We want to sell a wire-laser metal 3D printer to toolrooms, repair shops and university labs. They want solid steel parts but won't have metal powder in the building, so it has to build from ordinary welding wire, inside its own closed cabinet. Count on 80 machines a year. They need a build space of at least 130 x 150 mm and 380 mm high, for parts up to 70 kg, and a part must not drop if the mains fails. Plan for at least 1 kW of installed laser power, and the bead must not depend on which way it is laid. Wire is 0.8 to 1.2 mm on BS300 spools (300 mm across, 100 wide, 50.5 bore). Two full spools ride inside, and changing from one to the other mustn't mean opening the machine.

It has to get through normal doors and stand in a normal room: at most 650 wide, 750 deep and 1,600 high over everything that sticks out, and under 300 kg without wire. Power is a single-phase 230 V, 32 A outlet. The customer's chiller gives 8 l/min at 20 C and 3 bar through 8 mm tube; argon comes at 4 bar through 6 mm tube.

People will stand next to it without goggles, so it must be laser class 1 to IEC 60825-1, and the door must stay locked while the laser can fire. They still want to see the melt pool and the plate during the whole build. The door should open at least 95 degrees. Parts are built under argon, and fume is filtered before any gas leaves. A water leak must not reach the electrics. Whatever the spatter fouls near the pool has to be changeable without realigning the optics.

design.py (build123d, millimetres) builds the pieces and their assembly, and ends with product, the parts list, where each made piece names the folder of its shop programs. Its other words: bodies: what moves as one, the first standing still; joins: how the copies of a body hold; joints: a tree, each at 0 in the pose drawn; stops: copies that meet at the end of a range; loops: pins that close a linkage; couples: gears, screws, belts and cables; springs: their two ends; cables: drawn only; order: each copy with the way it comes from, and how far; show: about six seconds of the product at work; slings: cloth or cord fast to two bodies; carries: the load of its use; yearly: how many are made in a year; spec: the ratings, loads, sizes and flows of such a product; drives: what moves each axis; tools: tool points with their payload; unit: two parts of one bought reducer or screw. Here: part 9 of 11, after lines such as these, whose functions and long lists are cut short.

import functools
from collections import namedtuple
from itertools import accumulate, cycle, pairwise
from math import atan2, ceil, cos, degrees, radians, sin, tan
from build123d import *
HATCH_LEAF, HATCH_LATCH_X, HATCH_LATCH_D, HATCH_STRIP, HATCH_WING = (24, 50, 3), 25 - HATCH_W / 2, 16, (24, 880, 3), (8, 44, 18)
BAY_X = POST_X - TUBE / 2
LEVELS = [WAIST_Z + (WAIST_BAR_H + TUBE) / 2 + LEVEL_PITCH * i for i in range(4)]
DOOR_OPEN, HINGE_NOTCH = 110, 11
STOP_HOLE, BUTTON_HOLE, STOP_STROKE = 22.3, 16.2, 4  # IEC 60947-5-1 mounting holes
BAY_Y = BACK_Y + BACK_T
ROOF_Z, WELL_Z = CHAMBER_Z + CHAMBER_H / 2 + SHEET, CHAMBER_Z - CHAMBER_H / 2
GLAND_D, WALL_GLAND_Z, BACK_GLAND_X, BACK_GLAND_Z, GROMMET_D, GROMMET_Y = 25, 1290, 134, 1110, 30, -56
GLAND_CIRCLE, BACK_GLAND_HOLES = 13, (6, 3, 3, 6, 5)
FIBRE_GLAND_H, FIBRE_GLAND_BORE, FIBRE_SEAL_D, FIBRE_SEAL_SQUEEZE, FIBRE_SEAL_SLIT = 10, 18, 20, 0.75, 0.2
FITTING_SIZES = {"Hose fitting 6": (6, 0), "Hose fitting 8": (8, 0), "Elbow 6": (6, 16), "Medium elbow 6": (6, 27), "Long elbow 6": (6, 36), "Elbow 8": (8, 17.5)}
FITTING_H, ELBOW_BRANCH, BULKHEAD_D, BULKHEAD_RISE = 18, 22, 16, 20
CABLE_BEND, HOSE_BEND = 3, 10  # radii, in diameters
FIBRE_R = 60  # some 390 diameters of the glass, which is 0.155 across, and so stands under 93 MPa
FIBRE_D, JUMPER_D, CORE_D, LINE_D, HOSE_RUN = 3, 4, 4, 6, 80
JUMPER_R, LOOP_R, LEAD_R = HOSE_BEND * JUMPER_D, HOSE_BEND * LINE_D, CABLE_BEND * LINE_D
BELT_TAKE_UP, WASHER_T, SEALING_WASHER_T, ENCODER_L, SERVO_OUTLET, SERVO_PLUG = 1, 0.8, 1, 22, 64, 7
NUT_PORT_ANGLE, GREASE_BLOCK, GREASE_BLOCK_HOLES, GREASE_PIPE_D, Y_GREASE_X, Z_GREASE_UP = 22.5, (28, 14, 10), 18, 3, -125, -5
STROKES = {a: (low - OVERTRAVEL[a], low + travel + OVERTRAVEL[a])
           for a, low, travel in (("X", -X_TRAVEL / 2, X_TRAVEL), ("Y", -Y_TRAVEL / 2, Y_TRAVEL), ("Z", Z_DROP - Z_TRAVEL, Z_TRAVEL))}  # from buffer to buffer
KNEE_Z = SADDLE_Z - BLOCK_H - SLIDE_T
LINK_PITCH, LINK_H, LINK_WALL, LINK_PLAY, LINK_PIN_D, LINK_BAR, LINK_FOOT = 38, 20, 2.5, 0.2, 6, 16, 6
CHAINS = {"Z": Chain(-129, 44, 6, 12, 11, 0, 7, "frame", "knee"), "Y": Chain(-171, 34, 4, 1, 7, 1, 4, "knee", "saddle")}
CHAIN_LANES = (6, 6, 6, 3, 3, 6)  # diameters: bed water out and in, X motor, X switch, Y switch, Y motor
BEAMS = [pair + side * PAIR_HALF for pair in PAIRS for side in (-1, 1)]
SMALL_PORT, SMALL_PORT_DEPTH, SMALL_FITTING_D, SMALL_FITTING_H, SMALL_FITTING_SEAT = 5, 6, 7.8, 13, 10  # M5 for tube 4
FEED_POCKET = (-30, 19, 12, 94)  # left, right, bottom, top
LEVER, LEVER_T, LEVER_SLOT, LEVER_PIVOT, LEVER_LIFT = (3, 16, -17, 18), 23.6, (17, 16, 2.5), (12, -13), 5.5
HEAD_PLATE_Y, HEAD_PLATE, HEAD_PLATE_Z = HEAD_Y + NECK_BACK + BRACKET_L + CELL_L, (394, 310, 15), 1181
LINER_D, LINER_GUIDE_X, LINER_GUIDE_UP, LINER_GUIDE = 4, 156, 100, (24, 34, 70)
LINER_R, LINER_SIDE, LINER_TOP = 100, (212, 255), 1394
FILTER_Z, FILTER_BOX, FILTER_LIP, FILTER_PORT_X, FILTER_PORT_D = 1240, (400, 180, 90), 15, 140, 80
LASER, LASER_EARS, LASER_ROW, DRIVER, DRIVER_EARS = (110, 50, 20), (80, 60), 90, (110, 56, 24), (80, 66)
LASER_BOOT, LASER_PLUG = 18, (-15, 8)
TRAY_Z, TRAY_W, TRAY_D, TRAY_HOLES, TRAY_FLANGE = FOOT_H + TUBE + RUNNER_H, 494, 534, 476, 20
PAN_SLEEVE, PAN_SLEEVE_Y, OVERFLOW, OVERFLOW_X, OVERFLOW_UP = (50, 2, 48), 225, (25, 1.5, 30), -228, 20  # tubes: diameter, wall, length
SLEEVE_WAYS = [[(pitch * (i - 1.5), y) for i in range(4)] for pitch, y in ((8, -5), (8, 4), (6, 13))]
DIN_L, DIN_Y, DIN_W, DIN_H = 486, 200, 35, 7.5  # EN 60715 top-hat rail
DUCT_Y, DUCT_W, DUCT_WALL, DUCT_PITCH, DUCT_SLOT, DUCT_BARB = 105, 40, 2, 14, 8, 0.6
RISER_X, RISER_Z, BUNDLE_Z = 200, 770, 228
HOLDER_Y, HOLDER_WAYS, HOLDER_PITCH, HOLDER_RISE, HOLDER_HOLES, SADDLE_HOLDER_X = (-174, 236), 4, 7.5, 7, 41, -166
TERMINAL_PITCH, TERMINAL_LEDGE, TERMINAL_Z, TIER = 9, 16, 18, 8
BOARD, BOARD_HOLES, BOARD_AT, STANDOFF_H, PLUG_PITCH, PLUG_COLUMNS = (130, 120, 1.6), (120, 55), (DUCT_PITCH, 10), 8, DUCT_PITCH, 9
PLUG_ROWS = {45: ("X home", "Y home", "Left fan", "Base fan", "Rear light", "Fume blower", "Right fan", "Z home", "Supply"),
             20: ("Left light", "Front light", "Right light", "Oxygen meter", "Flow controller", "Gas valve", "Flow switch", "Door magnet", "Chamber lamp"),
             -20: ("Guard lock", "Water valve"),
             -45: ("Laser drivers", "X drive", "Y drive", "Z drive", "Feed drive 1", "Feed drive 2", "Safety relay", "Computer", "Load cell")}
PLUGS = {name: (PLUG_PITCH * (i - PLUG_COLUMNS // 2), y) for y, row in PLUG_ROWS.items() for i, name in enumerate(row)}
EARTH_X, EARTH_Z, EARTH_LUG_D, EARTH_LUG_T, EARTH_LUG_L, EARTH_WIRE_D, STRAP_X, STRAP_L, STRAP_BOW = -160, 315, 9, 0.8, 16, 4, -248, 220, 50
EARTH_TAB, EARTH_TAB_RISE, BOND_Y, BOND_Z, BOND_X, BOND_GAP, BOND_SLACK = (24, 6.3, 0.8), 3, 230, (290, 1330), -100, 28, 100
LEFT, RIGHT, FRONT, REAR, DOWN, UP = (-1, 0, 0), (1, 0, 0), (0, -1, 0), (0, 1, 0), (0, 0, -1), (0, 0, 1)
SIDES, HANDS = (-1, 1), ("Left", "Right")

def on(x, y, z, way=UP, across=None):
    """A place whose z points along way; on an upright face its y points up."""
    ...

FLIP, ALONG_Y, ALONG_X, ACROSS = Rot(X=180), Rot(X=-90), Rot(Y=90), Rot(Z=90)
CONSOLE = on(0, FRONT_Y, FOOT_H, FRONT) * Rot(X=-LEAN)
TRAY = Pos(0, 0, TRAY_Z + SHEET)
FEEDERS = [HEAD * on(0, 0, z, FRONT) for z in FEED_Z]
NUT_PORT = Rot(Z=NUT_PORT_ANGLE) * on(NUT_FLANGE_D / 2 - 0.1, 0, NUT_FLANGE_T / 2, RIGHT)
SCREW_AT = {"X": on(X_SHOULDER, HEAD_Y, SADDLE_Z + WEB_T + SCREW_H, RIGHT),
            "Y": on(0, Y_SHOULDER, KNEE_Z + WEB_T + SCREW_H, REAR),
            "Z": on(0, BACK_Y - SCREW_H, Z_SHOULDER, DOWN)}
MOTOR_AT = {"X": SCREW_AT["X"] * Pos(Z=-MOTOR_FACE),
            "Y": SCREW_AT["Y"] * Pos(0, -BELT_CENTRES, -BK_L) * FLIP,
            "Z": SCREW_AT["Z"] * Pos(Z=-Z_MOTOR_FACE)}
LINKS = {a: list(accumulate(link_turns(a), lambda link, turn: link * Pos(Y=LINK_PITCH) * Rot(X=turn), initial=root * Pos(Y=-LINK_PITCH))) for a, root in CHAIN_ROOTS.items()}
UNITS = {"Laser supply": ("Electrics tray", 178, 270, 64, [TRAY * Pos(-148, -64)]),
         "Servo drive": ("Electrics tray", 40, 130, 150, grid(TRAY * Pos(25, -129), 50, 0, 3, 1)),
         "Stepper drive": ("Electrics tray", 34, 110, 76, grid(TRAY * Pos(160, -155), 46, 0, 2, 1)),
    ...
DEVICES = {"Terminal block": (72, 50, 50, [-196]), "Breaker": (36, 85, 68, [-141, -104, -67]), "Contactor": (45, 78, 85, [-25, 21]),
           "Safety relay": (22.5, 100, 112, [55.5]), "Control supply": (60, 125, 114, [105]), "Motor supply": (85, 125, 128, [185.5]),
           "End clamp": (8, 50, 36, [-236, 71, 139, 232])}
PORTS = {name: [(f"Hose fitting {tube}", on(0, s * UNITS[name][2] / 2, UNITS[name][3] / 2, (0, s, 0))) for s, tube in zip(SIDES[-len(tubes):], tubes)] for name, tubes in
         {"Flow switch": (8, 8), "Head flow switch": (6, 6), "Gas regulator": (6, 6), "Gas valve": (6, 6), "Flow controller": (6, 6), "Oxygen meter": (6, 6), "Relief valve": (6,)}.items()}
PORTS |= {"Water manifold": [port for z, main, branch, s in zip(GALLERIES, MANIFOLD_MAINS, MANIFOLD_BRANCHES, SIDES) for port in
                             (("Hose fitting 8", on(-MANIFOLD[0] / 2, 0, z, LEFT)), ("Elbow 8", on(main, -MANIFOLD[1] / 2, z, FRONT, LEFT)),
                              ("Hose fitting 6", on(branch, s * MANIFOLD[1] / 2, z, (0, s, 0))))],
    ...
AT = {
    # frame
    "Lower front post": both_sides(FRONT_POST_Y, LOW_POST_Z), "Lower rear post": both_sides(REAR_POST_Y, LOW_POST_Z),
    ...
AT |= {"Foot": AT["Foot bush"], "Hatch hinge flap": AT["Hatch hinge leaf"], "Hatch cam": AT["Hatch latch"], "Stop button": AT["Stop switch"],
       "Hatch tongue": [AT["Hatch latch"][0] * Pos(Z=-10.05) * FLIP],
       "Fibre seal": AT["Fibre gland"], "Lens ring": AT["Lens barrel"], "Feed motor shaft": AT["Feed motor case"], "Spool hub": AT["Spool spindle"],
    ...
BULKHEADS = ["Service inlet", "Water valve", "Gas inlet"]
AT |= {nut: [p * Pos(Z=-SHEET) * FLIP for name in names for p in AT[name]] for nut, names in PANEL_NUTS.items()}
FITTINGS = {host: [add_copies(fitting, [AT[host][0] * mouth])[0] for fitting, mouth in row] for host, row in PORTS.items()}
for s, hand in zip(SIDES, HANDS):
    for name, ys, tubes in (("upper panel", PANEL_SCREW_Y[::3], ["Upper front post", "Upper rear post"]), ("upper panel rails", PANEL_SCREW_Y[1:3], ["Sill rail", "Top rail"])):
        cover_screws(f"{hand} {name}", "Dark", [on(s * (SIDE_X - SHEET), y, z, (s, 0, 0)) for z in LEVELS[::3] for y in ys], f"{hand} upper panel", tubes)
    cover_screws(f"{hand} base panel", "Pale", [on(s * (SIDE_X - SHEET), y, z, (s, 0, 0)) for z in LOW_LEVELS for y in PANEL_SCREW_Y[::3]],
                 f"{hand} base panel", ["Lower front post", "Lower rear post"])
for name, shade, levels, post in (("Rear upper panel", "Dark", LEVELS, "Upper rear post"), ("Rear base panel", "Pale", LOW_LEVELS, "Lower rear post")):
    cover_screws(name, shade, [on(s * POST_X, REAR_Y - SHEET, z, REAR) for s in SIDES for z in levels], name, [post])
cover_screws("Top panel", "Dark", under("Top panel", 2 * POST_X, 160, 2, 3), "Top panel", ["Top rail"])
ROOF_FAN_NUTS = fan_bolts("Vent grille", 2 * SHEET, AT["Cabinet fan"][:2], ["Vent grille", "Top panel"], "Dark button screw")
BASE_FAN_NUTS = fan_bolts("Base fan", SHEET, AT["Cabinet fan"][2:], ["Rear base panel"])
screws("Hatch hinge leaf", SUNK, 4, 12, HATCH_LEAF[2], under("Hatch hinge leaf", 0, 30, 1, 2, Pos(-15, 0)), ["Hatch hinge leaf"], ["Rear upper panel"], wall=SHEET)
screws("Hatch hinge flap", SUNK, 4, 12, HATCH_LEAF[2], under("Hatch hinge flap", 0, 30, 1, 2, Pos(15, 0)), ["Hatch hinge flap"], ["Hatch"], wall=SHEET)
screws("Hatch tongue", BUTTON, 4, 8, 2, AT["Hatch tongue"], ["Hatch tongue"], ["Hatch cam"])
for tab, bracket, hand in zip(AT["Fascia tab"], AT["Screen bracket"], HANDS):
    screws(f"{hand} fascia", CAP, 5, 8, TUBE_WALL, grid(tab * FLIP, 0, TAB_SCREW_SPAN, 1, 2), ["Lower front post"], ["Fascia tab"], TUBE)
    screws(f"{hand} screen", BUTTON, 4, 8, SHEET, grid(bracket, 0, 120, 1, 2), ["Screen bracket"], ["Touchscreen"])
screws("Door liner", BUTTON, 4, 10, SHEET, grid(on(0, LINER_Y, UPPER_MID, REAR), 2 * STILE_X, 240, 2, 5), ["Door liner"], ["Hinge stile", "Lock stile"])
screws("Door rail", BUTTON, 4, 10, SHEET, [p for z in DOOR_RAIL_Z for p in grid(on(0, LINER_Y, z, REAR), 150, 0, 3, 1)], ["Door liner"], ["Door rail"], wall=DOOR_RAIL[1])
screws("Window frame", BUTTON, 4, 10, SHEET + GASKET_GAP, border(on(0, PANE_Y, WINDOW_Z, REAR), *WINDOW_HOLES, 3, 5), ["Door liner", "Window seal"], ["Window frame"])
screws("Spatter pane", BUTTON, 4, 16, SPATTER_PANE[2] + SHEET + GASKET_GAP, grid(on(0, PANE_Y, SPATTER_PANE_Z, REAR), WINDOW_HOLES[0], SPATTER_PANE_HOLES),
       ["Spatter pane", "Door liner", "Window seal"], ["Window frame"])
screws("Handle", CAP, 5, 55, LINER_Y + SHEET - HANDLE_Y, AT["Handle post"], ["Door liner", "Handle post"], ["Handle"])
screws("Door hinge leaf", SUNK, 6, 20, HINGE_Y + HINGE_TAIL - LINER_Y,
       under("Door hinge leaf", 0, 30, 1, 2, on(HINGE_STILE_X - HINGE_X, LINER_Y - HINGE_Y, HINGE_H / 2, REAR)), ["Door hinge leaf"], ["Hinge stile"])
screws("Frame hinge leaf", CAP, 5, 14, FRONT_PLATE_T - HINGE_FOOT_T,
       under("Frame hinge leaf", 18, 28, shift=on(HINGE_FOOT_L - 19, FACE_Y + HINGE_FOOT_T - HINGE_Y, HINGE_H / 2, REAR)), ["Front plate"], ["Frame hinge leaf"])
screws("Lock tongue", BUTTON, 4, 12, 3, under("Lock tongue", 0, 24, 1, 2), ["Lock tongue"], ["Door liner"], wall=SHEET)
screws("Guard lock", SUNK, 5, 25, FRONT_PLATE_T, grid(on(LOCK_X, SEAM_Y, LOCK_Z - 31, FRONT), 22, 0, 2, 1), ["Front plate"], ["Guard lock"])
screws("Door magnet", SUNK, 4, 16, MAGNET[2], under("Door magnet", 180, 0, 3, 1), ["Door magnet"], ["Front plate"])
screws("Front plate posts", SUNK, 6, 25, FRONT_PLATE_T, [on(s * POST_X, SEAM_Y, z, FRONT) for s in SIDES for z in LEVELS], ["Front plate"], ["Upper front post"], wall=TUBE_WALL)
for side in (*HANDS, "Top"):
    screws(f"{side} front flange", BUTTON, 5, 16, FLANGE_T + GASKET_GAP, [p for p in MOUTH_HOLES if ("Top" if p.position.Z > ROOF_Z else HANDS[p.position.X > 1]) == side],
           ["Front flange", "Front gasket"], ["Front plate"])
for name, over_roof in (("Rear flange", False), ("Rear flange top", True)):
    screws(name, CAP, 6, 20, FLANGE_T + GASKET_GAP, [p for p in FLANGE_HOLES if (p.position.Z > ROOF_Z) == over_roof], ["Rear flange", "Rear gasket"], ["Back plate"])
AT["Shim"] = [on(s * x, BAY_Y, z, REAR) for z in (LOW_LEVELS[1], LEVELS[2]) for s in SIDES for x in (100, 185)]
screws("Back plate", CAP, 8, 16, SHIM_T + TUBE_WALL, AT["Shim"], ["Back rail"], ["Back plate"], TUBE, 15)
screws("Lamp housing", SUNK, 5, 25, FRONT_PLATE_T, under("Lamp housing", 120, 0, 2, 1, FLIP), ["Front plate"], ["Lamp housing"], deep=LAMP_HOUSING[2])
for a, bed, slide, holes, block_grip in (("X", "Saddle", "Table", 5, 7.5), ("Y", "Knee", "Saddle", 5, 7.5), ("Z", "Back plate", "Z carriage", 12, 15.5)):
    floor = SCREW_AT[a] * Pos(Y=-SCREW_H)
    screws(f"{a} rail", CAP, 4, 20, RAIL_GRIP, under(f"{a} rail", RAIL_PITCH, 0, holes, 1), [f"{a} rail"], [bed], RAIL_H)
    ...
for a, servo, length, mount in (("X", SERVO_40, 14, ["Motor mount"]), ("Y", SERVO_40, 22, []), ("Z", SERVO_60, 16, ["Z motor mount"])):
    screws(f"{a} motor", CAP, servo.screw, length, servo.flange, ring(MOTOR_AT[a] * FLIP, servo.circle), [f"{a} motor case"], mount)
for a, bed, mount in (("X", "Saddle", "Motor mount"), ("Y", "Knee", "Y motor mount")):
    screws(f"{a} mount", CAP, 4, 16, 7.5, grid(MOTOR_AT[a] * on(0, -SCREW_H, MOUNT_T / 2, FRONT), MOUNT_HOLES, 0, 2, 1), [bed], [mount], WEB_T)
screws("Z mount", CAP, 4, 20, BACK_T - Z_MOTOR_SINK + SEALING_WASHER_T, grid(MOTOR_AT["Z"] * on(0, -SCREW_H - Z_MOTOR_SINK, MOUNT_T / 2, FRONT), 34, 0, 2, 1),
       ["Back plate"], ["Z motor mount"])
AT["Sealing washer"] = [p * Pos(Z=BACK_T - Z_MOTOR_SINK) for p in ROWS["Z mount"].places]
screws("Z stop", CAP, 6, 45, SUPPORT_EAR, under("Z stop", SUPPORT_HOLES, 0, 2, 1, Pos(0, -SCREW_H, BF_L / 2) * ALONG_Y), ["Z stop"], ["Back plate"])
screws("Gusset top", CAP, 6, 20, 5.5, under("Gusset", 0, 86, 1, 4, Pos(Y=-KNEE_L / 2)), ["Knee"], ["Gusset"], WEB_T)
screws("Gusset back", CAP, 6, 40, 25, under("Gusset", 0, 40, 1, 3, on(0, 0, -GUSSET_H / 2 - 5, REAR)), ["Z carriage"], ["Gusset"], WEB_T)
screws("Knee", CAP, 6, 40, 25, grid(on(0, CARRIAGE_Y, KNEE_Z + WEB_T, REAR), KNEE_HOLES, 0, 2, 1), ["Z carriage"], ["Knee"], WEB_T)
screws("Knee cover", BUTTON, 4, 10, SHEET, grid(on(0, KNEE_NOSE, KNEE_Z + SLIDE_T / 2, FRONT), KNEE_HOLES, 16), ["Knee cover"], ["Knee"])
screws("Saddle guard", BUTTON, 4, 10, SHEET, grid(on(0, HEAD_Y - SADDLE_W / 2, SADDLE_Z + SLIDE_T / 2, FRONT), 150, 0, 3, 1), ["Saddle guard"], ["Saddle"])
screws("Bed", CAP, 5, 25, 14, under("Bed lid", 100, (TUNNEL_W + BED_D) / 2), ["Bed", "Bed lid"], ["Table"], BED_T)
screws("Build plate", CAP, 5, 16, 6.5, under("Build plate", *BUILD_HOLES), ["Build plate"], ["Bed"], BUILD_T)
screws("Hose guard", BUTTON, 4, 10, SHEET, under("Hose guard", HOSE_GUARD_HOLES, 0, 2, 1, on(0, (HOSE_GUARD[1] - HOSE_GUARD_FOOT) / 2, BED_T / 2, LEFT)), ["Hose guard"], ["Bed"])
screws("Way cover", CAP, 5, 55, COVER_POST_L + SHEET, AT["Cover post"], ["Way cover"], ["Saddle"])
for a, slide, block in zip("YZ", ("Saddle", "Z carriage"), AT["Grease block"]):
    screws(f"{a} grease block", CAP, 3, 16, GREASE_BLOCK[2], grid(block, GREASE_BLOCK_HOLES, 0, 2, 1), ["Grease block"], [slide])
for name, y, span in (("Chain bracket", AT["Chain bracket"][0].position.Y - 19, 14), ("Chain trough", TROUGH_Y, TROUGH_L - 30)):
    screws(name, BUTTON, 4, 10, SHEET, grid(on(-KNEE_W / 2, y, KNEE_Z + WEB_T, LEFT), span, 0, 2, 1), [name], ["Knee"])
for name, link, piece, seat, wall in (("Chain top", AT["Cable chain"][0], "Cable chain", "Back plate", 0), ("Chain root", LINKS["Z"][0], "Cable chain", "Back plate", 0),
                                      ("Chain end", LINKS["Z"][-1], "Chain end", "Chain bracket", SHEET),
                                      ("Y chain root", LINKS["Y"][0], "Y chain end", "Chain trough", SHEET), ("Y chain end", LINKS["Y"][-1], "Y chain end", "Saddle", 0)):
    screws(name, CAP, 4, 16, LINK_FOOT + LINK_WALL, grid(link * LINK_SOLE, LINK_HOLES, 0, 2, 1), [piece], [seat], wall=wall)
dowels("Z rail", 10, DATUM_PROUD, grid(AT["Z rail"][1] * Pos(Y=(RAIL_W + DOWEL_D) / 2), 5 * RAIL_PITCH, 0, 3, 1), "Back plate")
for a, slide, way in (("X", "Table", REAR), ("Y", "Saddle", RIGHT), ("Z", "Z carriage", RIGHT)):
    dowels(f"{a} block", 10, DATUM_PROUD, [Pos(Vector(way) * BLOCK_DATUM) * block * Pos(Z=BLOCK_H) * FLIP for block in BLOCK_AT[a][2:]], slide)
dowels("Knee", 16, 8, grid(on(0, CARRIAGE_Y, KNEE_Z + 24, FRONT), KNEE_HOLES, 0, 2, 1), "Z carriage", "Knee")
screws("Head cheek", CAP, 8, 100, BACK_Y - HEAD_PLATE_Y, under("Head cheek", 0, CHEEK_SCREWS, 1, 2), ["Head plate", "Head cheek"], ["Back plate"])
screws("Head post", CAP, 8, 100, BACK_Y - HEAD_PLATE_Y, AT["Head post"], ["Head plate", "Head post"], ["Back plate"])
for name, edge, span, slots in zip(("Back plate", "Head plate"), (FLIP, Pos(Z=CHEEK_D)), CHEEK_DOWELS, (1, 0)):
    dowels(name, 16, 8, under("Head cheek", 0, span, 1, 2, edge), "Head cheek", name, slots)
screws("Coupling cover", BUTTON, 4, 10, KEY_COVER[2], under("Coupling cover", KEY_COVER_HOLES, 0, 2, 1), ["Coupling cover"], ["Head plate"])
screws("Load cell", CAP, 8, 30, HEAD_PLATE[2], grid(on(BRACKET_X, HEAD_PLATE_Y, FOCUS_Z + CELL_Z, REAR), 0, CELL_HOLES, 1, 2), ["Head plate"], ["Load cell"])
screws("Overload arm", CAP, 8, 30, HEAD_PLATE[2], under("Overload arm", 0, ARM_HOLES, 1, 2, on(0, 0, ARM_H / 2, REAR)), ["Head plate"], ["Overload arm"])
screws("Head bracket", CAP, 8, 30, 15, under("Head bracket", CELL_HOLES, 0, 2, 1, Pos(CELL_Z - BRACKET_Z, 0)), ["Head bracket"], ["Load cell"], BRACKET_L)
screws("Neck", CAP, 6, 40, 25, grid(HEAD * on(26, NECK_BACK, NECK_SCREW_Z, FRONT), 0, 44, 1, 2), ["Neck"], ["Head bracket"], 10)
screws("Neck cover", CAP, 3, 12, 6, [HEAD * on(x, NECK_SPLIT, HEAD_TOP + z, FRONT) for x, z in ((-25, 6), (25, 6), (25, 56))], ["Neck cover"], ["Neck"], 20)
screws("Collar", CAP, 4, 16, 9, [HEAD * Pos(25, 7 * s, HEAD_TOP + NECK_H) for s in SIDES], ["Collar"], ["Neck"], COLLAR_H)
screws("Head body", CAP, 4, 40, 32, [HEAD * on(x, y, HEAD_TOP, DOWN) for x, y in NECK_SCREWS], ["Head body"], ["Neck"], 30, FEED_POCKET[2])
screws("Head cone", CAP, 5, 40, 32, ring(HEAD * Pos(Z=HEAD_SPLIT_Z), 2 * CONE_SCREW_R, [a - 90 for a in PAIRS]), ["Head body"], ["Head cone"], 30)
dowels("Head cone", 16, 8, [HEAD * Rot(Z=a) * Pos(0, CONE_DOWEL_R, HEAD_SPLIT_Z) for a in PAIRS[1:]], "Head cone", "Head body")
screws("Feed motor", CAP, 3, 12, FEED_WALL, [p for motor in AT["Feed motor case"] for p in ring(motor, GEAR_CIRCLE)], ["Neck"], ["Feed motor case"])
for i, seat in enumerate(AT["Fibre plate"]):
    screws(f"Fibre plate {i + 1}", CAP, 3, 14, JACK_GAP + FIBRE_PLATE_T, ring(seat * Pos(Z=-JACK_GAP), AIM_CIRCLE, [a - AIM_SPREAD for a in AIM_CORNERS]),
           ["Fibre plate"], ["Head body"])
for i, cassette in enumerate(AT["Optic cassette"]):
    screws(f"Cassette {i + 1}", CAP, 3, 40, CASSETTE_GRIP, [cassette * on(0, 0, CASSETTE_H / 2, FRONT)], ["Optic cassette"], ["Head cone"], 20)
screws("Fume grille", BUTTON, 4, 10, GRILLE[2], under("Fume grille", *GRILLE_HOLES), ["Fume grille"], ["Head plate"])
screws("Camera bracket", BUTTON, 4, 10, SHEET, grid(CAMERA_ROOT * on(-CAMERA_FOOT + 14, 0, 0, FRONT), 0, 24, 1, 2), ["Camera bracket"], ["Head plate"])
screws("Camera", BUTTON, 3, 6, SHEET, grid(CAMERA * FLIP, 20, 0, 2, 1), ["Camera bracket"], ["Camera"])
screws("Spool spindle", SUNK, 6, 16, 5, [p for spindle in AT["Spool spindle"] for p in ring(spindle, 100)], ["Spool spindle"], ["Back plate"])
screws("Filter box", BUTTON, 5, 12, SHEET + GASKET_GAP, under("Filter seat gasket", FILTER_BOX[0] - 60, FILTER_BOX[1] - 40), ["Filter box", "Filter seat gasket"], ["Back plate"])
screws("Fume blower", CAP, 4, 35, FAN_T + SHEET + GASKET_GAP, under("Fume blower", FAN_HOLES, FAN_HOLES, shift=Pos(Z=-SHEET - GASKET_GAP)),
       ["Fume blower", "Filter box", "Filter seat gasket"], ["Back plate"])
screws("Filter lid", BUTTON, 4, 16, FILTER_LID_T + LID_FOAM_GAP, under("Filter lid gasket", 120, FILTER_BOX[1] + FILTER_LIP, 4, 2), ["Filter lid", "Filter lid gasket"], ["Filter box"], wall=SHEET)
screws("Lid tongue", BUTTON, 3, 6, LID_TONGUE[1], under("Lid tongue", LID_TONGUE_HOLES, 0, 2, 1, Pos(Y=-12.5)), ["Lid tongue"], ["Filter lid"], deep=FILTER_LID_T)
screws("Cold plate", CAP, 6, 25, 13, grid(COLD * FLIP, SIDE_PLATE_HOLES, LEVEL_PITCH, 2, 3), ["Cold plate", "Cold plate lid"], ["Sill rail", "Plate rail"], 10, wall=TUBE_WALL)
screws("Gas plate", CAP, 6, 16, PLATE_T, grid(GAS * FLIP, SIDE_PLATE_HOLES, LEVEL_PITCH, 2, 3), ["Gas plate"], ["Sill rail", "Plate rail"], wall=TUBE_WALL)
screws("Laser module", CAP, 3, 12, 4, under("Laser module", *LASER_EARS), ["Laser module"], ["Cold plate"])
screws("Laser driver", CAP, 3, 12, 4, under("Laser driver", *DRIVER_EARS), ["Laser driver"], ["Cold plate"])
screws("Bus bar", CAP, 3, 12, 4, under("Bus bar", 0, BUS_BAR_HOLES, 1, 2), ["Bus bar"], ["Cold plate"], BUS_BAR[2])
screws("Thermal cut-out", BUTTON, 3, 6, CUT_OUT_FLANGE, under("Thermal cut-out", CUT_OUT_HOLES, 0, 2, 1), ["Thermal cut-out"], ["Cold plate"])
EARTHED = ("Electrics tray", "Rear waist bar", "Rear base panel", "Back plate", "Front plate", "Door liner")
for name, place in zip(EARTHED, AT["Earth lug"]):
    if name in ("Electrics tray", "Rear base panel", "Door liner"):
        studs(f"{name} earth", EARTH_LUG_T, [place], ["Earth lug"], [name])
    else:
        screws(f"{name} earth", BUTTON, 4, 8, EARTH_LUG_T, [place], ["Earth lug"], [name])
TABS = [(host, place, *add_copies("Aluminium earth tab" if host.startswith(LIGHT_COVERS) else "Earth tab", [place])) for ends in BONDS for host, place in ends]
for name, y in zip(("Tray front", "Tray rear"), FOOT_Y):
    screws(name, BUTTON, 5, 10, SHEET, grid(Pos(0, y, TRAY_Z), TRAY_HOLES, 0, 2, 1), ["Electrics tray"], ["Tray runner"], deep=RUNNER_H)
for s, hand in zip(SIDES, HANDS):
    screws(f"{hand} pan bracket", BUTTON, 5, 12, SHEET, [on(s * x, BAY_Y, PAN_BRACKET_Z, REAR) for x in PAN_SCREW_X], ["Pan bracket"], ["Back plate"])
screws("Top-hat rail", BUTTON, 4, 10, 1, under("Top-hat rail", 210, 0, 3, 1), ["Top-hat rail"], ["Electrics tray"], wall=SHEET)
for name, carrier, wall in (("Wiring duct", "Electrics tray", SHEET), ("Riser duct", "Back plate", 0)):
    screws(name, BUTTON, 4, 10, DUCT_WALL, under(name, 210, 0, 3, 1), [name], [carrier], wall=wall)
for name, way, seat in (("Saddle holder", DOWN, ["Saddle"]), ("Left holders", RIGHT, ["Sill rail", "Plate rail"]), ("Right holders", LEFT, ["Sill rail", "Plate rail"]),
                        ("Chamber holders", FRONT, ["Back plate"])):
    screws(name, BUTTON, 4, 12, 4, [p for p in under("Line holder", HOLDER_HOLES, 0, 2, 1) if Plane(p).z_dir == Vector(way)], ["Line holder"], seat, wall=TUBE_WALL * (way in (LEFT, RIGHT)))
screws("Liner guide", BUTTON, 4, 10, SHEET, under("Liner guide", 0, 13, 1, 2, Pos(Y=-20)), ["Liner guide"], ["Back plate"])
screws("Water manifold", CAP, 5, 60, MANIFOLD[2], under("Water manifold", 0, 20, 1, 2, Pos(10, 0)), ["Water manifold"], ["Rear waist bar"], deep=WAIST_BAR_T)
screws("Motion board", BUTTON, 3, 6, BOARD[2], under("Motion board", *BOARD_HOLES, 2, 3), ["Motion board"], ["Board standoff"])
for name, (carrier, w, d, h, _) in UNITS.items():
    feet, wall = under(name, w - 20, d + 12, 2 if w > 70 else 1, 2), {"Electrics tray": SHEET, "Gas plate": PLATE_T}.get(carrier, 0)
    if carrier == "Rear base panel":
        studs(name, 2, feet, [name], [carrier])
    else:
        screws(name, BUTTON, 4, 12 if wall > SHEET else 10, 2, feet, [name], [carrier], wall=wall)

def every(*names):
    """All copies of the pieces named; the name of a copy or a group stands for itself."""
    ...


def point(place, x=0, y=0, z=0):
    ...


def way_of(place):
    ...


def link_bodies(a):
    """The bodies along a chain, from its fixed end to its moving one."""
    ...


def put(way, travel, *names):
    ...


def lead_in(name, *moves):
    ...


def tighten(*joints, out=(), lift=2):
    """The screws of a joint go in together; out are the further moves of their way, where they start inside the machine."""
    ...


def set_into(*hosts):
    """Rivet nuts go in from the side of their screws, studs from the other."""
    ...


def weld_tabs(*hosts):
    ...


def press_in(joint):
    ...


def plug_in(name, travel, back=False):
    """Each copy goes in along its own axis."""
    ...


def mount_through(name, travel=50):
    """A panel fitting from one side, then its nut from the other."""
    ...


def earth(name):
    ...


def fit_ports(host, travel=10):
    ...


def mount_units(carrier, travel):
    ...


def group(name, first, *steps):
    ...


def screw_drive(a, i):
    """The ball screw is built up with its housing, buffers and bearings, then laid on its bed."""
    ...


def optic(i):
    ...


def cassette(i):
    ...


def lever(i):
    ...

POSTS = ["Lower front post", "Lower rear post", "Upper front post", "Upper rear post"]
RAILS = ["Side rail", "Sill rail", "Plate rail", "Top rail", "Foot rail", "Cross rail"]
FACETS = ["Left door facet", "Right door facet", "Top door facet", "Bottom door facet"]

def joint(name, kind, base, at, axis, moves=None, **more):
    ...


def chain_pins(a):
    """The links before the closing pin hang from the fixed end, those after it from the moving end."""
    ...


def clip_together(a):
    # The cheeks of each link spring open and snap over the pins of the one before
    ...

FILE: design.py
JOINTS = [
    joint("z axis", "slide", "frame", AT["Z nut"][0], UP, "knee", range=list(STROKES["Z"])),
    joint("y axis", "slide", "knee", AT["Y nut"][0], REAR, "saddle", range=list(STROKES["Y"])),
    joint("x axis", "slide", "saddle", AT["X nut"][0], RIGHT, "table", range=list(STROKES["X"])),
    joint("z screw", "hinge", "frame", SCREW_AT["Z"], UP), joint("y screw", "hinge", "knee", SCREW_AT["Y"], REAR),
    joint("y motor", "hinge", "knee", MOTOR_AT["Y"], REAR), joint("x screw", "hinge", "saddle", SCREW_AT["X"], RIGHT),
    *chain_pins("Z"), *chain_pins("Y"),
    # Door and hatch swing freely by hand; shut, the door is held by its magnet and the guard lock, the hatch by its tongue
    joint("door", "hinge", "frame", AT["Hinge washer"][0], DOWN, range=[0, DOOR_OPEN], holds_by="hand"),
    joint("hatch", "hinge", "frame", AT["Hatch hinge leaf"][0] * Pos(Z=HATCH_LEAF[2]), DOWN, range=[0, 180], holds_by="hand", after={"hatch cam": 90}),
    # The stops and detents of the cam, and the catch and spring of the button, lie inside the bought units
    joint("hatch cam", "hinge", "hatch", AT["Hatch cam"][0], REAR, range=[0, 90], holds_by=["Hatch latch-1", "Hatch cam-1"]),
    joint("stop button", "slide", "frame", AT["Stop button"][0], way_of(CONSOLE * FLIP), range=[0, STOP_STROKE], holds_by=["Stop switch-1", "Stop button-1"]),
    *(j for i in (1, 2) for j in (
        joint(f"feed {i}", "hinge", "frame", AT["Feed wheel"][i - 1], REAR),
        # The idler rests on the wheel as it does without wire; the wire lifts its lever by 2 degrees, turns it, and draws the spool round
        joint(f"lever {i}", "hinge", "frame", FEEDERS[i - 1] * Pos(*LEVER_PIVOT), REAR, range=[0, LEVER_LIFT]),
        joint(f"idler {i}", "hinge", f"lever {i}", AT["Idler outer ring"][i - 1], REAR),
        joint(f"spool {i}", "hinge", "frame", AT["Wire spool"][i - 1], REAR, holds_by=[f"Spool spindle-{i}", f"Spool hub-{i}"]))),
]

ORDER = [
    # frame
    {"put": every(*POSTS[:2])}, put(DOWN, 40, "Side rail-1", "Side rail-2"), put(DOWN, 40, "Foot rail"), put(UP, 40, "Foot bush"), put(UP, 40, "Tray runner"),
    put(UP, 40, "Side rail-3", "Side rail-4"), put(UP, 40, "Cross rail-1", "Back rail-1"), put(UP, 40, "Side waist bar"), put(UP, 40, "Rear waist bar"),
    put(UP, 40, "Sill rail"), put(UP, 40, "Cross rail-2"), put(UP, 40, *POSTS[2:]),
    put(LEFT, 40, "Plate rail-1", "Plate rail-3"), put(RIGHT, 40, "Plate rail-2", "Plate rail-4"), put(UP, 40, "Back rail-2"),
    put(UP, 40, "Top rail"), put(UP, 40, "Cross rail-3", "Cross rail-4"), put(UP, 40, "Lifting bush"), *weld_tabs(*POSTS, *RAILS),
    *set_into(*POSTS, *RAILS), put(DOWN, 40, "Foot"), *earth("Rear waist bar"),
    group("manifold", ["Water manifold"], *fit_ports("Water manifold")), put(FRONT, 10, "@manifold"), *tighten("Water manifold"), *mount_units("Rear waist bar", 20),
    put(RIGHT, 20, *every("Line holder")[1:6]), put(LEFT, 20, *every("Line holder")[6:12]), *tighten("Left holders", "Right holders"),
    # side bays and back plate
    group("cold plate", ["Cold plate"], put(RIGHT, 20, "Cold plate lid")),
    group("lasers", ["@cold plate"], *fit_ports("Cold plate"), put(LEFT, 30, "Laser module", "Laser driver", "Bus bar", "Thermal cut-out"),
          *tighten("Laser module", "Laser driver", "Bus bar", "Thermal cut-out")),
    lead_in("@lasers", (60, 0, 0), (0, -500, 0)), *tighten("Cold plate"),
    group("gas", ["Gas plate"], *set_into("Gas plate"), *mount_units("Gas plate", 30)),
    lead_in("@gas", (-60, 0, 0), (0, -500, 0)), *tighten("Gas plate"),
    put(FRONT, 450, "Back plate"), put(UP, 30, "Shim"), *tighten("Back plate", out=[(0, 0, -60), (0, 120, -90)]), *plug_in("Back gland", 20), *fit_ports("Back plate"), *earth("Back plate"),
    *mount_units("Back plate", 30), put(FRONT, 20, *every("Line holder")[12:]), *tighten("Chamber holders"),
    # Z axis
    press_in("Z rail"), put(FRONT, 30, "Z rail"), *tighten("Z rail"), put(UP, 340, "Z block"), *screw_drive("Z", 3),
    group("knee", ["Z carriage"], press_in("Z block"), press_in("Knee"), put(FRONT, 20, "Knee"), *tighten("Knee"),
          put(DOWN, 20, "Gusset"), *tighten("Gusset back", "Gusset top"), put(RIGHT, 10, "Grease block-2"), *tighten("Z grease block")),
    put(FRONT, 400, "@knee"), *tighten("Z block", "Z housing"),
    # Y axis
    put(UP, 30, "Y rail"), *tighten("Y rail"), put(FRONT, 240, "Y block"),
    group("Y motor", ["Y motor mount"], put(REAR, 30, "Y motor case", "Y motor shaft"), *tighten("Y motor"), put(FRONT, 10, "Washer M4"), put(FRONT, 10, "Lock nut M4"),
          put(FRONT, 20, "Motor pulley")),
    # The endless belt is looped over the motor's pulley, and slid on together with the screw's
    put(DOWN, 80, "@Y motor"), *tighten("Y mount"), *screw_drive("Y", 2), put(FRONT, 30, "Screw pulley"), {"put": ["Y belt-1"], "in_place": "wound"},
    group("knee cover", ["Knee cover"], put(REAR, 40, "Belt guard"), put(FRONT, 10, "Nose plate")), put(FRONT, 50, "@knee cover"), *tighten("Knee cover"),
    put(FRONT, 420, "Cable chain"), *tighten("Chain top", "Chain root", lift=15),
    *(step for name in ("Chain bracket", "Chain trough") for step in (group(name.lower(), [name], *set_into(name)), put(LEFT, 20, f"@{name.lower()}"), *tighten(name, lift=100))),
    put(LEFT, 60, "Chain end"), *tighten("Chain end", lift=15), *clip_together("Z"),
    # X axis and bed
    group("saddle", ["Saddle"], press_in("Y block"), put(DOWN, 10, "Line holder-1", "Grease block-1"), *tighten("Saddle holder", "Y grease block")),
    put(UP, 60, "@saddle"), *tighten("Y block", "Y housing"), put(UP, 30, "X rail"), *tighten("X rail"),
    *({"put": [f"X block-{i}", f"X block-{i + 2}"], "path": [[s * 152, 0, 0], [0, 0, 30], [0, -300, 0]]} for i, s in zip((1, 2), SIDES)), *screw_drive("X", 1),
    put(FRONT, 20, "Saddle guard"), *tighten("Saddle guard"), put(FRONT, 250, "Y chain end"), *tighten("Y chain root", "Y chain end", lift=15), *clip_together("Y"),
    put(UP, 40, "Y bellows"),
    group("table", ["Table"], press_in("X block")), put(UP, 30, "@table"), *tighten("X block", "X housing"),
    put(UP, 50, "Cover post"), put(UP, 80, "Way cover"), *tighten("Way cover"),
    group("bed", ["Bed"], put(DOWN, 20, "Bed lid")), put(UP, 30, "@bed"), *tighten("Bed"), *fit_ports("Bed")[::-1], put(UP, 30, "Hose guard"), *tighten("Hose guard", lift=35),
    put(UP, 20, "Build plate"), *tighten("Build plate", out=[(0, -350, 0)]),
    # head
    group("head", ["Head body"], put(UP, 40, "Wire funnel", "Branch fitting"), put(UP, 30, "Neck"), *tighten("Head body"), put(DOWN, 70, "Guide tube"),
          group("cone", ["Head cone"], press_in("Head cone"), put(UP, 10, "Gas seal", "Inner water seal", "Outer water seal")),
          put(DOWN, 100, "@cone"), *tighten("Head cone"), *plug_in("Nozzle adjuster", 60), *fit_ports("Head body", 40),
          *(step for i in range(len(BEAMS)) for step in optic(i + 1)),
          put(REAR, 100, "Feed motor case", "Feed motor shaft"), *tighten("Feed motor", lift=110),
          *(lead_in(name, Vector(way_of(AT[name][0])) * FEED_POCKET[2], (0, -120, 0)) for name in ("Long outlet guide", "Short outlet guide")),
          *(step for i in (1, 2) for step in (group(f"wheel {i}", [f"Feed wheel-{i}"], put(LEFT, 10, f"Wheel set screw-{i}")), put(FRONT, 120, f"@wheel {i}"))),
          put(FRONT, 130, "Lever pivot"), *lever(1), *lever(2), put(RIGHT, 100, "Feed spring"), put(RIGHT, 100, "Tension screw"),
          put(UP, 20, "Collar"), *tighten("Collar"), put(UP, 100, "Short inlet guide", "Long inlet guide"), *plug_in("Liner fitting", 30), put(LEFT, 60, "Release screw"),
          group("cell", ["Load cell"], put(FRONT, 10, "Head bracket"), *tighten("Head bracket")), put(REAR, 100, "@cell"), *tighten("Neck"),
          group("cover", ["Neck cover"], put(FRONT, 10, "Sight glass")), lead_in("@cover", (0, -22, 0), (0, 0, 130)), *tighten("Neck cover"),
          put(DOWN, 50, "Wire nozzle"), put(DOWN, 40, "Gas ring"), *cassette(1), *cassette(2), *cassette(3)),
    group("head plate", ["Head plate"], put(FRONT, 10, "Coupling cover"), *tighten("Coupling cover"),
          group("camera", ["Camera bracket"], *plug_in("Camera", 10), *tighten("Camera")), put(FRONT, 20, "@camera"), *tighten("Camera bracket"),
          put(FRONT, 150, "@head"), *tighten("Load cell"), put(UP, 90, "Overload arm"), *tighten("Overload arm"), put(UP, 30, "Overload screw"),
          group("cheek", ["Head cheek"], press_in("Head plate"), press_in("Back plate")), put(REAR, 20, "@cheek"), put(REAR, 20, "Head post")),
    put(FRONT, 420, "Duct gasket"), put(FRONT, 420, "@head plate"), *tighten("Head cheek", "Head post"),
    lead_in("Fume duct", (0, -88, 0), (0, 0, 300)), lead_in("Fume grille", (0, -5, 0), (0, 0, 300)), *tighten("Fume grille", out=[(0, -10, 0), (0, 0, 300)]),
    # chamber
    group("chamber", ["Right chamber wall"], put(DOWN, 10, "Drain socket"), put(UP, 30, "Left chamber wall"), put(REAR, 20, "Rear flange"), put(FRONT, 20, "Front flange")),
    put(FRONT, 420, "Rear gasket"), put(FRONT, 420, "@chamber"), *tighten("Rear flange", out=[(0, -400, 0)]), *tighten("Rear flange top", out=[(0, 0, 100)]),
    *mount_through("Fibre gland"), put(LEFT, 20, "Fibre seal"), *mount_through("Wall elbow", 22)[:2], put(UP, 20, "Roof grommet"), put(RIGHT, 10, "Lead grommet-2", "Lead grommet-3"),
    *(lead_in(name, (0, 0, 250), (-30, 0, 0), (0, -400, 0)) for name in ("Drain plug", "Leak sensor-2")),
    group("lamp", ["Lamp housing"], put(REAR, 20, "Chamber lamp"), put(UP, 10, "Lamp gland"), put(REAR, 10, "Lamp glass")),
    group("front plate", ["Front plate"], put(REAR, 20, "Guard lock"), put(REAR, 20, "@lamp"), put(FRONT, 20, "Door magnet"), *tighten("Guard lock", "Lamp housing", "Door magnet"),
          *earth("Front plate")),
    put(FRONT, 20, "Front gasket"), put(FRONT, 60, "@front plate"), *tighten("Front plate posts"), *tighten("Top front flange", out=[(0, 40, 0), (0, 0, 100)]),
    *(step for s, hand in zip(SIDES, HANDS) for step in tighten(f"{hand} front flange", out=[(-40 * s, 0, 40), (0, -80, 0)])),
    # rear bay
    group("filter box", ["Filter box"], put(REAR, 100, "Filter stop"), *set_into("Filter box"), put(RIGHT, 10, "Lead grommet-1"), *mount_through("Vent valve"),
          *mount_through("Wall elbow", 22)[2:], put(REAR, 100, "Filter seal"), put(REAR, 100, "Filter pad")),
    put(REAR, 140, "Filter seat gasket"), put(REAR, 140, "@filter box"), *tighten("Filter box", out=[(0, 140, 0)]), put(REAR, 140, "Fume blower"), *tighten("Fume blower"),
    put(REAR, 140, "Spark filter", "Carbon filter"), put(REAR, 140, "Fine filter"), put(REAR, 40, "Filter lid gasket"),
    group("filter lid", ["Filter lid"], put(REAR, 20, "Lid tongue"), *tighten("Lid tongue")), put(REAR, 40, "@filter lid"), *tighten("Filter lid"),
    put(REAR, 140, "Riser duct", "Liner guide"), *tighten("Riser duct", "Liner guide", lift=120), put(REAR, 80, "Riser duct cover"), lead_in("Guide fitting", (0, 0, 8), (0, 80, 0)),
    put(REAR, 140, "Spool spindle", "Spool hub"), *tighten("Spool spindle"), put(REAR, 140, "Wire spool"), put(REAR, 20, "Spool nut"),
    # base
    group("pan", ["Drip pan"], put(UP, 30, "Pan bracket", "Pan sleeve"), put(REAR, 10, "Overflow pipe"), put(UP, 30, "Leak sensor-1", "Left cable entry", "Right cable entry"),
          *(step for name in BULKHEADS for step in mount_through(name))),
    lead_in("@pan", (0, 0, -30), (0, 380, 0)), *(step for s, hand in zip(SIDES, HANDS) for step in tighten(f"{hand} pan bracket", out=[(0, 0, 30), (200 * s, 0, 0)])),
    group("electrics", ["Electrics tray"], *set_into("Electrics tray"), put(DOWN, 20, "Board standoff"),
          group("rail", ["Top-hat rail"], *(put(way, DIN_L / 2, clamp) for way, clamp in zip((LEFT, RIGHT, RIGHT, RIGHT), every("End clamp")))),
          put(UP, 20, "@rail"), put(UP, 20, "Wiring duct", "Motion board"),
          *tighten("Top-hat rail", "Motion board"), *tighten("Wiring duct", lift=80), *earth("Electrics tray"),
          *mount_units("Electrics tray", 160), *(put(UP, 160, name) for name in DEVICES if name != "End clamp"), put(UP, 100, "Wiring duct cover")),
    put(REAR, 560, "@electrics"),
    *tighten("Tray front", out=[(0, -60, 0)]), *tighten("Tray rear", out=[(0, 60, 0)]),
    group("fascia", ["Fascia"], put(LEFT, 80, "Left fascia cheek"), put(RIGHT, 80, "Right fascia cheek"), put(REAR, 60, "Screen bracket", "Fascia tab"), *weld_tabs("Fascia"),
          put(way_of(CONSOLE * FLIP), 70, "Touchscreen"), *tighten("Left screen", "Right screen"), *mount_through("Reset button"), *mount_through("Power button"),
          put(way_of(CONSOLE), 50, "Stop switch", "Stop button"), lead_in("Panel nut M22-1", Vector(way_of(CONSOLE)) * -38, (-8, 0, 0), (0, 40, 0))),
    put(FRONT, 40, "@fascia"), *tighten("Left fascia", out=[(-60, 0, 0)]), *tighten("Right fascia", out=[(60, 0, 0)]),
    # light band
    *(step for strip, band, place in zip(every("Light strip"), every("Side light band", "End light band"), AT["Light strip"])
      for step in (group(band.lower(), [band], put(way_of(place * FLIP), 10, strip), *[put(REAR, 10, "Sill")] * (band == "End light band-1")), put(way_of(place), 70, f"@{band.lower()}"))),
    # door
    group("door liner", ["Door liner"], put(REAR, 10, "Armature"), *set_into("Door liner"), *(put(FRONT, 20, f"Window {part}") for part in ("seal", "pane", "gasket", "frame")),
          *tighten("Window frame"), put(REAR, 20, "Door seal", "Lock tongue", "Spatter pane"), *tighten("Lock tongue", "Spatter pane"), *earth("Door liner")),
    group("door", FACETS[2:], put(LEFT, 140, "Left door facet"), put(RIGHT, 140, "Right door facet"), put(REAR, 40, "Hinge stile", "Lock stile"),
          put(REAR, 40, "Door rail"), *set_into("Door rail"), put(REAR, 40, "@door liner"), *tighten("Door liner", "Door rail"),
          *(step for i in (1, 2) for step in (group(f"hinge {i}", [f"Frame hinge leaf-{i}"], *(put(UP, 30, f"{name}-{i}") for name in ("Hinge pin", "Hinge washer", "Door hinge leaf"))),
                                              put(REAR, 40, f"@hinge {i}"))), *tighten("Door hinge leaf"),
          put(FRONT, 40, "Handle post"), put(FRONT, 10, "Handle"), *tighten("Handle")),
    put(FRONT, 60, "@door"), *tighten("Frame hinge leaf", out=[(-100, 0, 0)], lift=40),
    # panels
    group("top", ["Top panel"], *weld_tabs("Top panel"), put(DOWN, 10, "Cabinet fan-1", "Cabinet fan-2"), put(UP, 10, "Vent grille"), *tighten("Vent grille"),
          put(DOWN, 10, *ROOF_FAN_NUTS)),
    put(UP, 40, "@top"), *tighten("Top panel"), put(UP, 20, "Lifting plug"),
    group("service panel", ["Rear base panel"], *set_into("Rear base panel"), put(FRONT, 10, "Cabinet fan-3"), *tighten("Base fan"), put(FRONT, 10, *BASE_FAN_NUTS), *earth("Rear base panel"),
          *mount_units("Rear base panel", 30), *(step for name in ("Isolator", "Mains inlet", "Data socket") for step in mount_through(name))),
    put(REAR, 60, "@service panel"), *tighten("Rear base panel"),
    group("hatch", ["Hatch"], *weld_tabs("Hatch"), *set_into("Hatch"), put(REAR, 20, "Hatch hinge leaf", "Hatch hinge flap"), *tighten("Hatch hinge flap"),
          put(REAR, 20, "Hatch latch", "Hatch cam"), mount_through("Hatch latch")[1]),
    group("rear", ["Rear upper panel"], put(FRONT, 10, "Hatch strip"), put(FRONT, 10, "Fibre guard"), *weld_tabs("Rear upper panel"), *set_into("Rear upper panel"),
          put(REAR, 20, "@hatch"), *tighten("Hatch hinge leaf"), put(FRONT, 20, "Hatch tongue"), *tighten("Hatch tongue")),
    put(REAR, 140, "@rear"), *tighten("Rear upper panel"),
    *(step for hand, way in zip(HANDS, (LEFT, RIGHT)) for name in (f"{hand} upper panel", f"{hand} base panel")
      for step in (group(name.lower(), [name], *weld_tabs(name)), put(way, 20, f"@{name.lower()}"))),
    *tighten(*(f"{hand} {panel}" for hand in HANDS for panel in ("upper panel", "upper panel rails", "base panel"))),
]


# ================================================================ cables and hoses
def line(d, finish, *stations, body="frame"):
    """A cable or hose. A station is a point, or a place, whose z is the way it runs; a body's name holds for the stations after it."""
    marks = []
    for station in stations:
        if isinstance(station, str):
            body = station
        else:
            marks.append((body, station.position, Plane(station).z_dir) if isinstance(station, Location) else (body, Vector(station), None))
    legs = [(b[1] - a[1]).normalized() for a, b in zip(marks, marks[1:])]
    ways = [(a + b).normalized() for a, b in zip(legs[:1] + legs, legs + legs[-1:])]
    through = [[name, [round(v, 2) for v in at], [round(v, 3) for v in (free if way is None else way)]] for (name, at, way), free in zip(marks, ways)]
    return {"d": d, "finish": finish, "through": through}


def backwards(stations):
    return [station * FLIP if isinstance(station, Location) else station for station in stations[::-1]]


def bent(r, *corners):
    """The stations of a run of straight legs, with its corners rounded to r, or as far as the legs allow."""
    points = [corner.position if isinstance(corner, Location) else Vector(corner) for corner in corners]
    legs = [(a, b - a) for a, b in pairwise(points) if (b - a).length > 1]
    tangents = [0, *(r * tan(radians(first.get_angle(second) / 2)) for (_, first), (_, second) in pairwise(legs)), 0]
    shares = [leg.length / max(leg.length, sum(ends)) for (_, leg), ends in zip(legs, pairwise(tangents))]
    cuts = [tangent * min(pair) for tangent, pair in zip(tangents, pairwise([1, *shares, 1]))]
    stations = []
    for (start, leg), (first, last) in zip(legs, pairwise(cuts)):
        ends = [first, leg.length - last] if leg.length - first - last > 1 else [first if last else leg.length]
        stations += [Plane(start, z_dir=leg).location * Pos(Z=along) for along in ends]
    return stations


def wire(d, finish, first, second):
    """Each of its two halves is a list of corners, from a terminal to where they meet."""
    return line(d, finish, *bent(CABLE_BEND * d, *first, *second[::-1]))


def hose(d, finish, first, second):
    return line(d, finish, *bent(HOSE_BEND * d, *first, *second[::-1]))


def ahead(place, length):
    return [place, place * Pos(Z=length)]


def out_of(name, i=0, z=0):
    return AT[name][i] * Pos(Z=z)


def into(name, i=0, z=0):
    return out_of(name, i, z) * FLIP


def branch(place, rise=BULKHEAD_RISE):
    """Out of the branch of an elbow."""
    return place * on(ELBOW_BRANCH, 0, rise, RIGHT)

def port(host, i):
    """Out of one of the hose fittings of a piece."""
    fitting, mouth = PORTS[host][i]
    seat, rise = AT[host][0] * mouth, FITTING_SIZES[fitting][1]
    return branch(seat, rise) if rise else seat * Pos(Z=FITTING_H)


def gland(name, i, hole, inside=-20, outside=26):
    """The two stations of a line out of the chamber through one of the holes of a gland."""
    return [AT[name][i] * Rot(Z=60 * hole) * Pos(GLAND_CIRCLE / 2, 0, z) for z in (inside, outside)]


def terminal(name, i=0, slot=0, tier=0, far=False):
    """Out of a unit on the tray or a device on the rail, in line with a slot of the duct, on the side that faces the duct or on the far one."""
    x, y, _ = AT[name][i].position
    depth, s = UNITS[name][2] if name in UNITS else DEVICES[name][1], 1 if (y < DUCT_Y) != far else -1
    return on((round(x / DUCT_PITCH) + slot) * DUCT_PITCH, y + s * depth / 2, TRAY.position.Z + TERMINAL_Z + TIER * tier, (0, s, 0))


def ducted(*corners):
    """A run that goes on from its last corner through a slot into the wiring duct."""
    x, _, z = corners[-1].position if isinstance(corners[-1], Location) else corners[-1]
    return [*corners, (x, DUCT_Y + next(DUCT_LANES), z)]


def tap(name, i=0, slot=0, tier=0):
    return ducted(terminal(name, i, slot, tier))


def hoop(d, finish, start, end, reach):
    """From one device to another, behind the rail."""
    return wire(d, finish, *([place, (place.position.X, DIN_Y + reach, place.position.Z)] for place in (terminal(*start, far=True), terminal(*end, far=True))))


def plug(name):
    """From one of the plugs of the motion board, over the rows behind it, into the duct."""
    x, y, z = point(AT["Motion board"][0], *PLUGS[name], BOARD[2])
    return ducted((x, y, z), (x, y, z + 22 + 6 * list(PLUG_ROWS).index(PLUGS[name][1])))


def lug(name):
    """Out of the barrel of the earth lug on a piece."""
    return AT["Earth lug"][EARTHED.index(name)] * on(EARTH_LUG_L - 2, 0, EARTH_WIRE_D / 2 + 1, RIGHT)


def earth_lead(name, slot, tier, y, *corners):
    """From the terminal block back to y, and on to the earth lug of a piece."""
    start = terminal("Terminal block", 0, slot, tier, True)
    corners = [(start.position.X, y, start.position.Z), *corners]
    return wire(EARTH_WIRE_D, EARTH, [start, *corners], [lug(name), (corners[-1][0], *point(lug(name))[1:])])


def bond(ends):
    """An earth lead between two tabs, with the slack to take its cover off or swing it open."""
    cover, frame = (ahead(place * on(EARTH_TAB[0] - 2, 0, EARTH_TAB_RISE, RIGHT), BOND_SLACK) for _, place in ends)
    stations = bent(CABLE_BEND * EARTH_WIRE_D, *cover, *frame[::-1])
    return line(EARTH_WIRE_D, EARTH, "hatch" if ends[0][0] == "Hatch-1" else "frame", *stations[:2], "frame", *stations[2:])


def sleeve_way(s, row, column):
    x, y = SLEEVE_WAYS[row][column]
    return s * (RISER_X + x), PAN_SLEEVE_Y + y


def riser(s, column, row):
    """Corners down a duct of the rear bay and a sleeve of the drip pan, forward under this and into the open end of the wiring duct."""
    (x, y), z, drop = sleeve_way(s, row, column), BUNDLE_Z - 9 * row, DUCT_Y - 9 + 9 * row
    return [(x, y, LEVELS[2] - 10), (x, y, z), (x, drop, z), (x, drop, TRAY_Z + 70 - 10 * column)]


def hose_riser(s, foot):
    """Corners from an elbow behind the back plate down the duct."""
    top = ahead(port("Back plate", 1 + s), 18)
    return [*top, *((s * (RISER_X - 14), top[0].position.Y, z) for z in (LEVELS[2] - 18, foot))]


def from_chamber(s, hole, end, inside=-20):
    """Stations through a gland of the back plate and down the rear bay to a terminal. The lines keep the order of their holes."""
    inner, outer = gland("Back gland", s > 0, hole, inside)
    x, _, z = outer.position
    way = riser(s, 1 + round(2 * (z - BACK_GLAND_Z) / GLAND_CIRCLE), abs(x) < BACK_GLAND_X)
    return [inner, *bent(LEAD_R, outer, (x, way[0][1], z), (*way[0][:2], z), *way[1:], *end[::-1])]


def from_head(s, hole, end):
    return from_chamber(s, hole, end, HEAD_PLATE_Y - BAY_Y)


def bay(s, end, lane, z):
    """A point on the way through the front (end = 0) or rear holders of a side bay."""
    return s * (BAY_X - HOLDER_RISE), HOLDER_Y[end] + (lane - (HOLDER_WAYS - 1) / 2) * HOLDER_PITCH, z


def off_plate(start, s, end, lane, run=HOSE_RUN):
    """Corners from a unit on a side plate to a way of the holders, which lies further in."""
    x, _, z = start.position
    corner = bay(s, end, lane, z)
    return [start, (x, corner[1] - SIDES[end] * run, z), corner]


def down_bay(s, lane, top):
    """Corners down the front of a side bay and along to the open end of the wiring duct."""
    z, y = BUNDLE_Z - 18 + 6 * lane, DUCT_Y - 15 + 5 * lane
    x = bay(s, 0, lane, z)[0]
    return [bay(s, 0, lane, top), bay(s, 0, lane, z), (x, y, z), (x, y, TRAY_Z + 12 + 5 * lane)]


def down_sleeve(lane, top, s=1):
    """Corners down a sleeve of the drip pan, behind the lines of the riser, and forward to the wiring duct."""
    (x, y), z = sleeve_way(s, 2, lane), BUNDLE_Z - 19
    return [(x, y, top), (x, y, z), (x, DUCT_Y + 10, z), (x, DUCT_Y + 10, TRAY_Z + 20 + 5 * lane)]


def between_devices(tier, *corners):
    """Corners down behind the rail, and over the end clamp beside the control supply into the duct."""
    x, y, _ = corners[-1]
    return ducted(*corners, (x, y, TRAY.position.Z + TERMINAL_Z + TIER * tier))


def through_chain(a, lane):
    """The stations of a line from the moving end of a chain to its fixed end, one in each link."""
    lines = CHAIN_LANES[:CHAINS[a].lines]
    back = on((sum(lines[lane + 1:]) - sum(lines[:lane])) / 2 + (len(lines) - 1 - 2 * lane) / 4, LINK_PITCH / 2, 0, FRONT)
    stations = [station for body, link in zip(link_bodies(a)[::-1], LINKS[a][::-1]) for station in (body, link * back)]
    return stations + [AT["Cable chain"][0] * back] * (a == "Z")


def from_knee(lane):
    """From under the knee over the end of the Z chain, and through it."""
    chain = through_chain("Z", lane)
    x = chain[1].position.X
    return ["knee", on(x, 108, KNEE_Z - 14), on(x, 58, KNEE_Z + 42, FRONT), *chain]


def saddle_way(lane):
    return AT["Line holder"][0] * on((lane - (HOLDER_WAYS - 1) / 2) * HOLDER_PITCH, 0, HOLDER_RISE, REAR)


def looped(centre, *marks):
    """Stations round an upright loop, each by its angle from the bottom."""
    return [Pos(centre) * Rot(X=angle) * Plane((x, 0, -LOOP_R), z_dir=(slope, 1, 0)).location for angle, x, slope in marks]


def from_saddle(lane):
    """Through the holder under the saddle and the Y chain, and across to the Z chain in three quarters of a turn."""
    y_chain, z_chain = through_chain("Y", lane), through_chain("Z", lane)
    centre = z_chain[1].position + (0, LOOP_R, -(LINK_PITCH + LINK_H) / 2)
    aside, d = y_chain[-1].position.X - centre.X, CHAIN_LANES[lane]
    return ["saddle", *bent(HOSE_BEND * d, *ahead(saddle_way(lane), 2 * d), *ahead(y_chain[1], -29 if lane == HOLDER_WAYS - 1 else -12)[::-1]), *y_chain[2:],
            *looped(centre, (0, aside, 0), (90, aside + 2, 0.1), (180, aside / 4, 0.3), (225, -0.5, 0.08)), z_chain[2], *ahead(z_chain[3], -LINK_BAR / 2)[::-1], *z_chain[4:]]


def from_bed(i):
    """The hose swings with the table over the way cover, and loops round the back of the saddle."""
    return ["table", port("Bed", i), "saddle", *backwards(looped(saddle_way(i).position + (0, 0, LOOP_R), (90, 0, 0), (150, -1, 0))), *from_saddle(i)]


def over_chain(lane):
    """The corner at which a line leaves the top of the Z chain."""
    return through_chain("Z", lane)[-1] * Pos(Z=36)


def from_chain(lane, hole, end):
    """From the top of the Z chain out of the chamber."""
    inner, *rest = from_chamber(-1, hole, end)
    return [*bent(LEAD_R, *ahead(over_chain(lane), 10), *ahead(inner, -4 * CHAIN_LANES[lane])[::-1]), *rest]


def servo_outlet(a, servo):
    return AT[f"{a} motor case"][0] * on(servo.size / 2 + SERVO_PLUG, 0, -SERVO_OUTLET, RIGHT)


def laser_lane(i):
    """The holder and the way in it for a laser or a driver: the lowest of a column has the outermost way."""
    return (1, 2 - i) if i < 3 else (0, i - 3)


def fibre(i):
    """From a barrel up past the neck, through the left wall and down to its laser."""
    laser, hole, top = ((5, 0, 1284), (4, 1, 1304), (3, 2, 1314), (0, 3, 1326), (1, 4, 1284), (2, 5, 1270))[i]
    end, lane = laser_lane(laser)
    start = ahead(out_of("Fibre connector", i, 20), 14)
    inner, outer = gland("Fibre gland", 0, hole, -30, FIBRE_GLAND_H + FIBRE_R)
    boot = AT["Laser module"][laser] * Pos(LASER[0] / 2 + LASER_BOOT, 0, LASER[2] / 2)
    x, y, z = bay(-1, end, lane + end, LEVELS[2])
    return line(FIBRE_D, "yellow plastic", *bent(FIBRE_R, *start, (*point(start[1])[:2], top), inner, outer, (outer.position.X, y, z + 115), (x, y, z + 25), (x, y, z - 2),
                                                 (boot.position.X, y, boot.position.Z), boot))


def liner(s, guide, fitting):
    """From its guide over a spool, up beside the filter box and over the roof to the collar."""
    x, y = LINER_SIDE
    return line(LINER_D, "white plastic", *bent(LINER_R, *ahead(guide * Pos(Z=1), 40), (s * x, y, FILTER_Z - 105), (s * x, y, LINER_TOP), (s * 8, 125, LINER_TOP), (s * 6, 0, LINER_TOP)),
                on(s * LINER_D, GROMMET_Y, ROOF_Z, DOWN), *(fitting * on(0, 0, z, DOWN) for z in (SMALL_FITTING_H + 3, 1)))


def grease_pipe(a, body, run, *corners):
    """From the port of a ball nut, between two blocks, to its nipple."""
    inlet = AT["Grease block"]["YZ".index(a)] * Pos(0, GREASE_BLOCK[1] / 2, GREASE_BLOCK[2] / 2)
    x, _, z = inlet.position
    return line(GREASE_PIPE_D, "copper", body, *bent(CABLE_BEND * GREASE_PIPE_D, *ahead(AT[f"{a} nut"][0] * NUT_PORT, run), *((*corner, z) for corner in corners), (x, corners[-1][1], z), inlet))
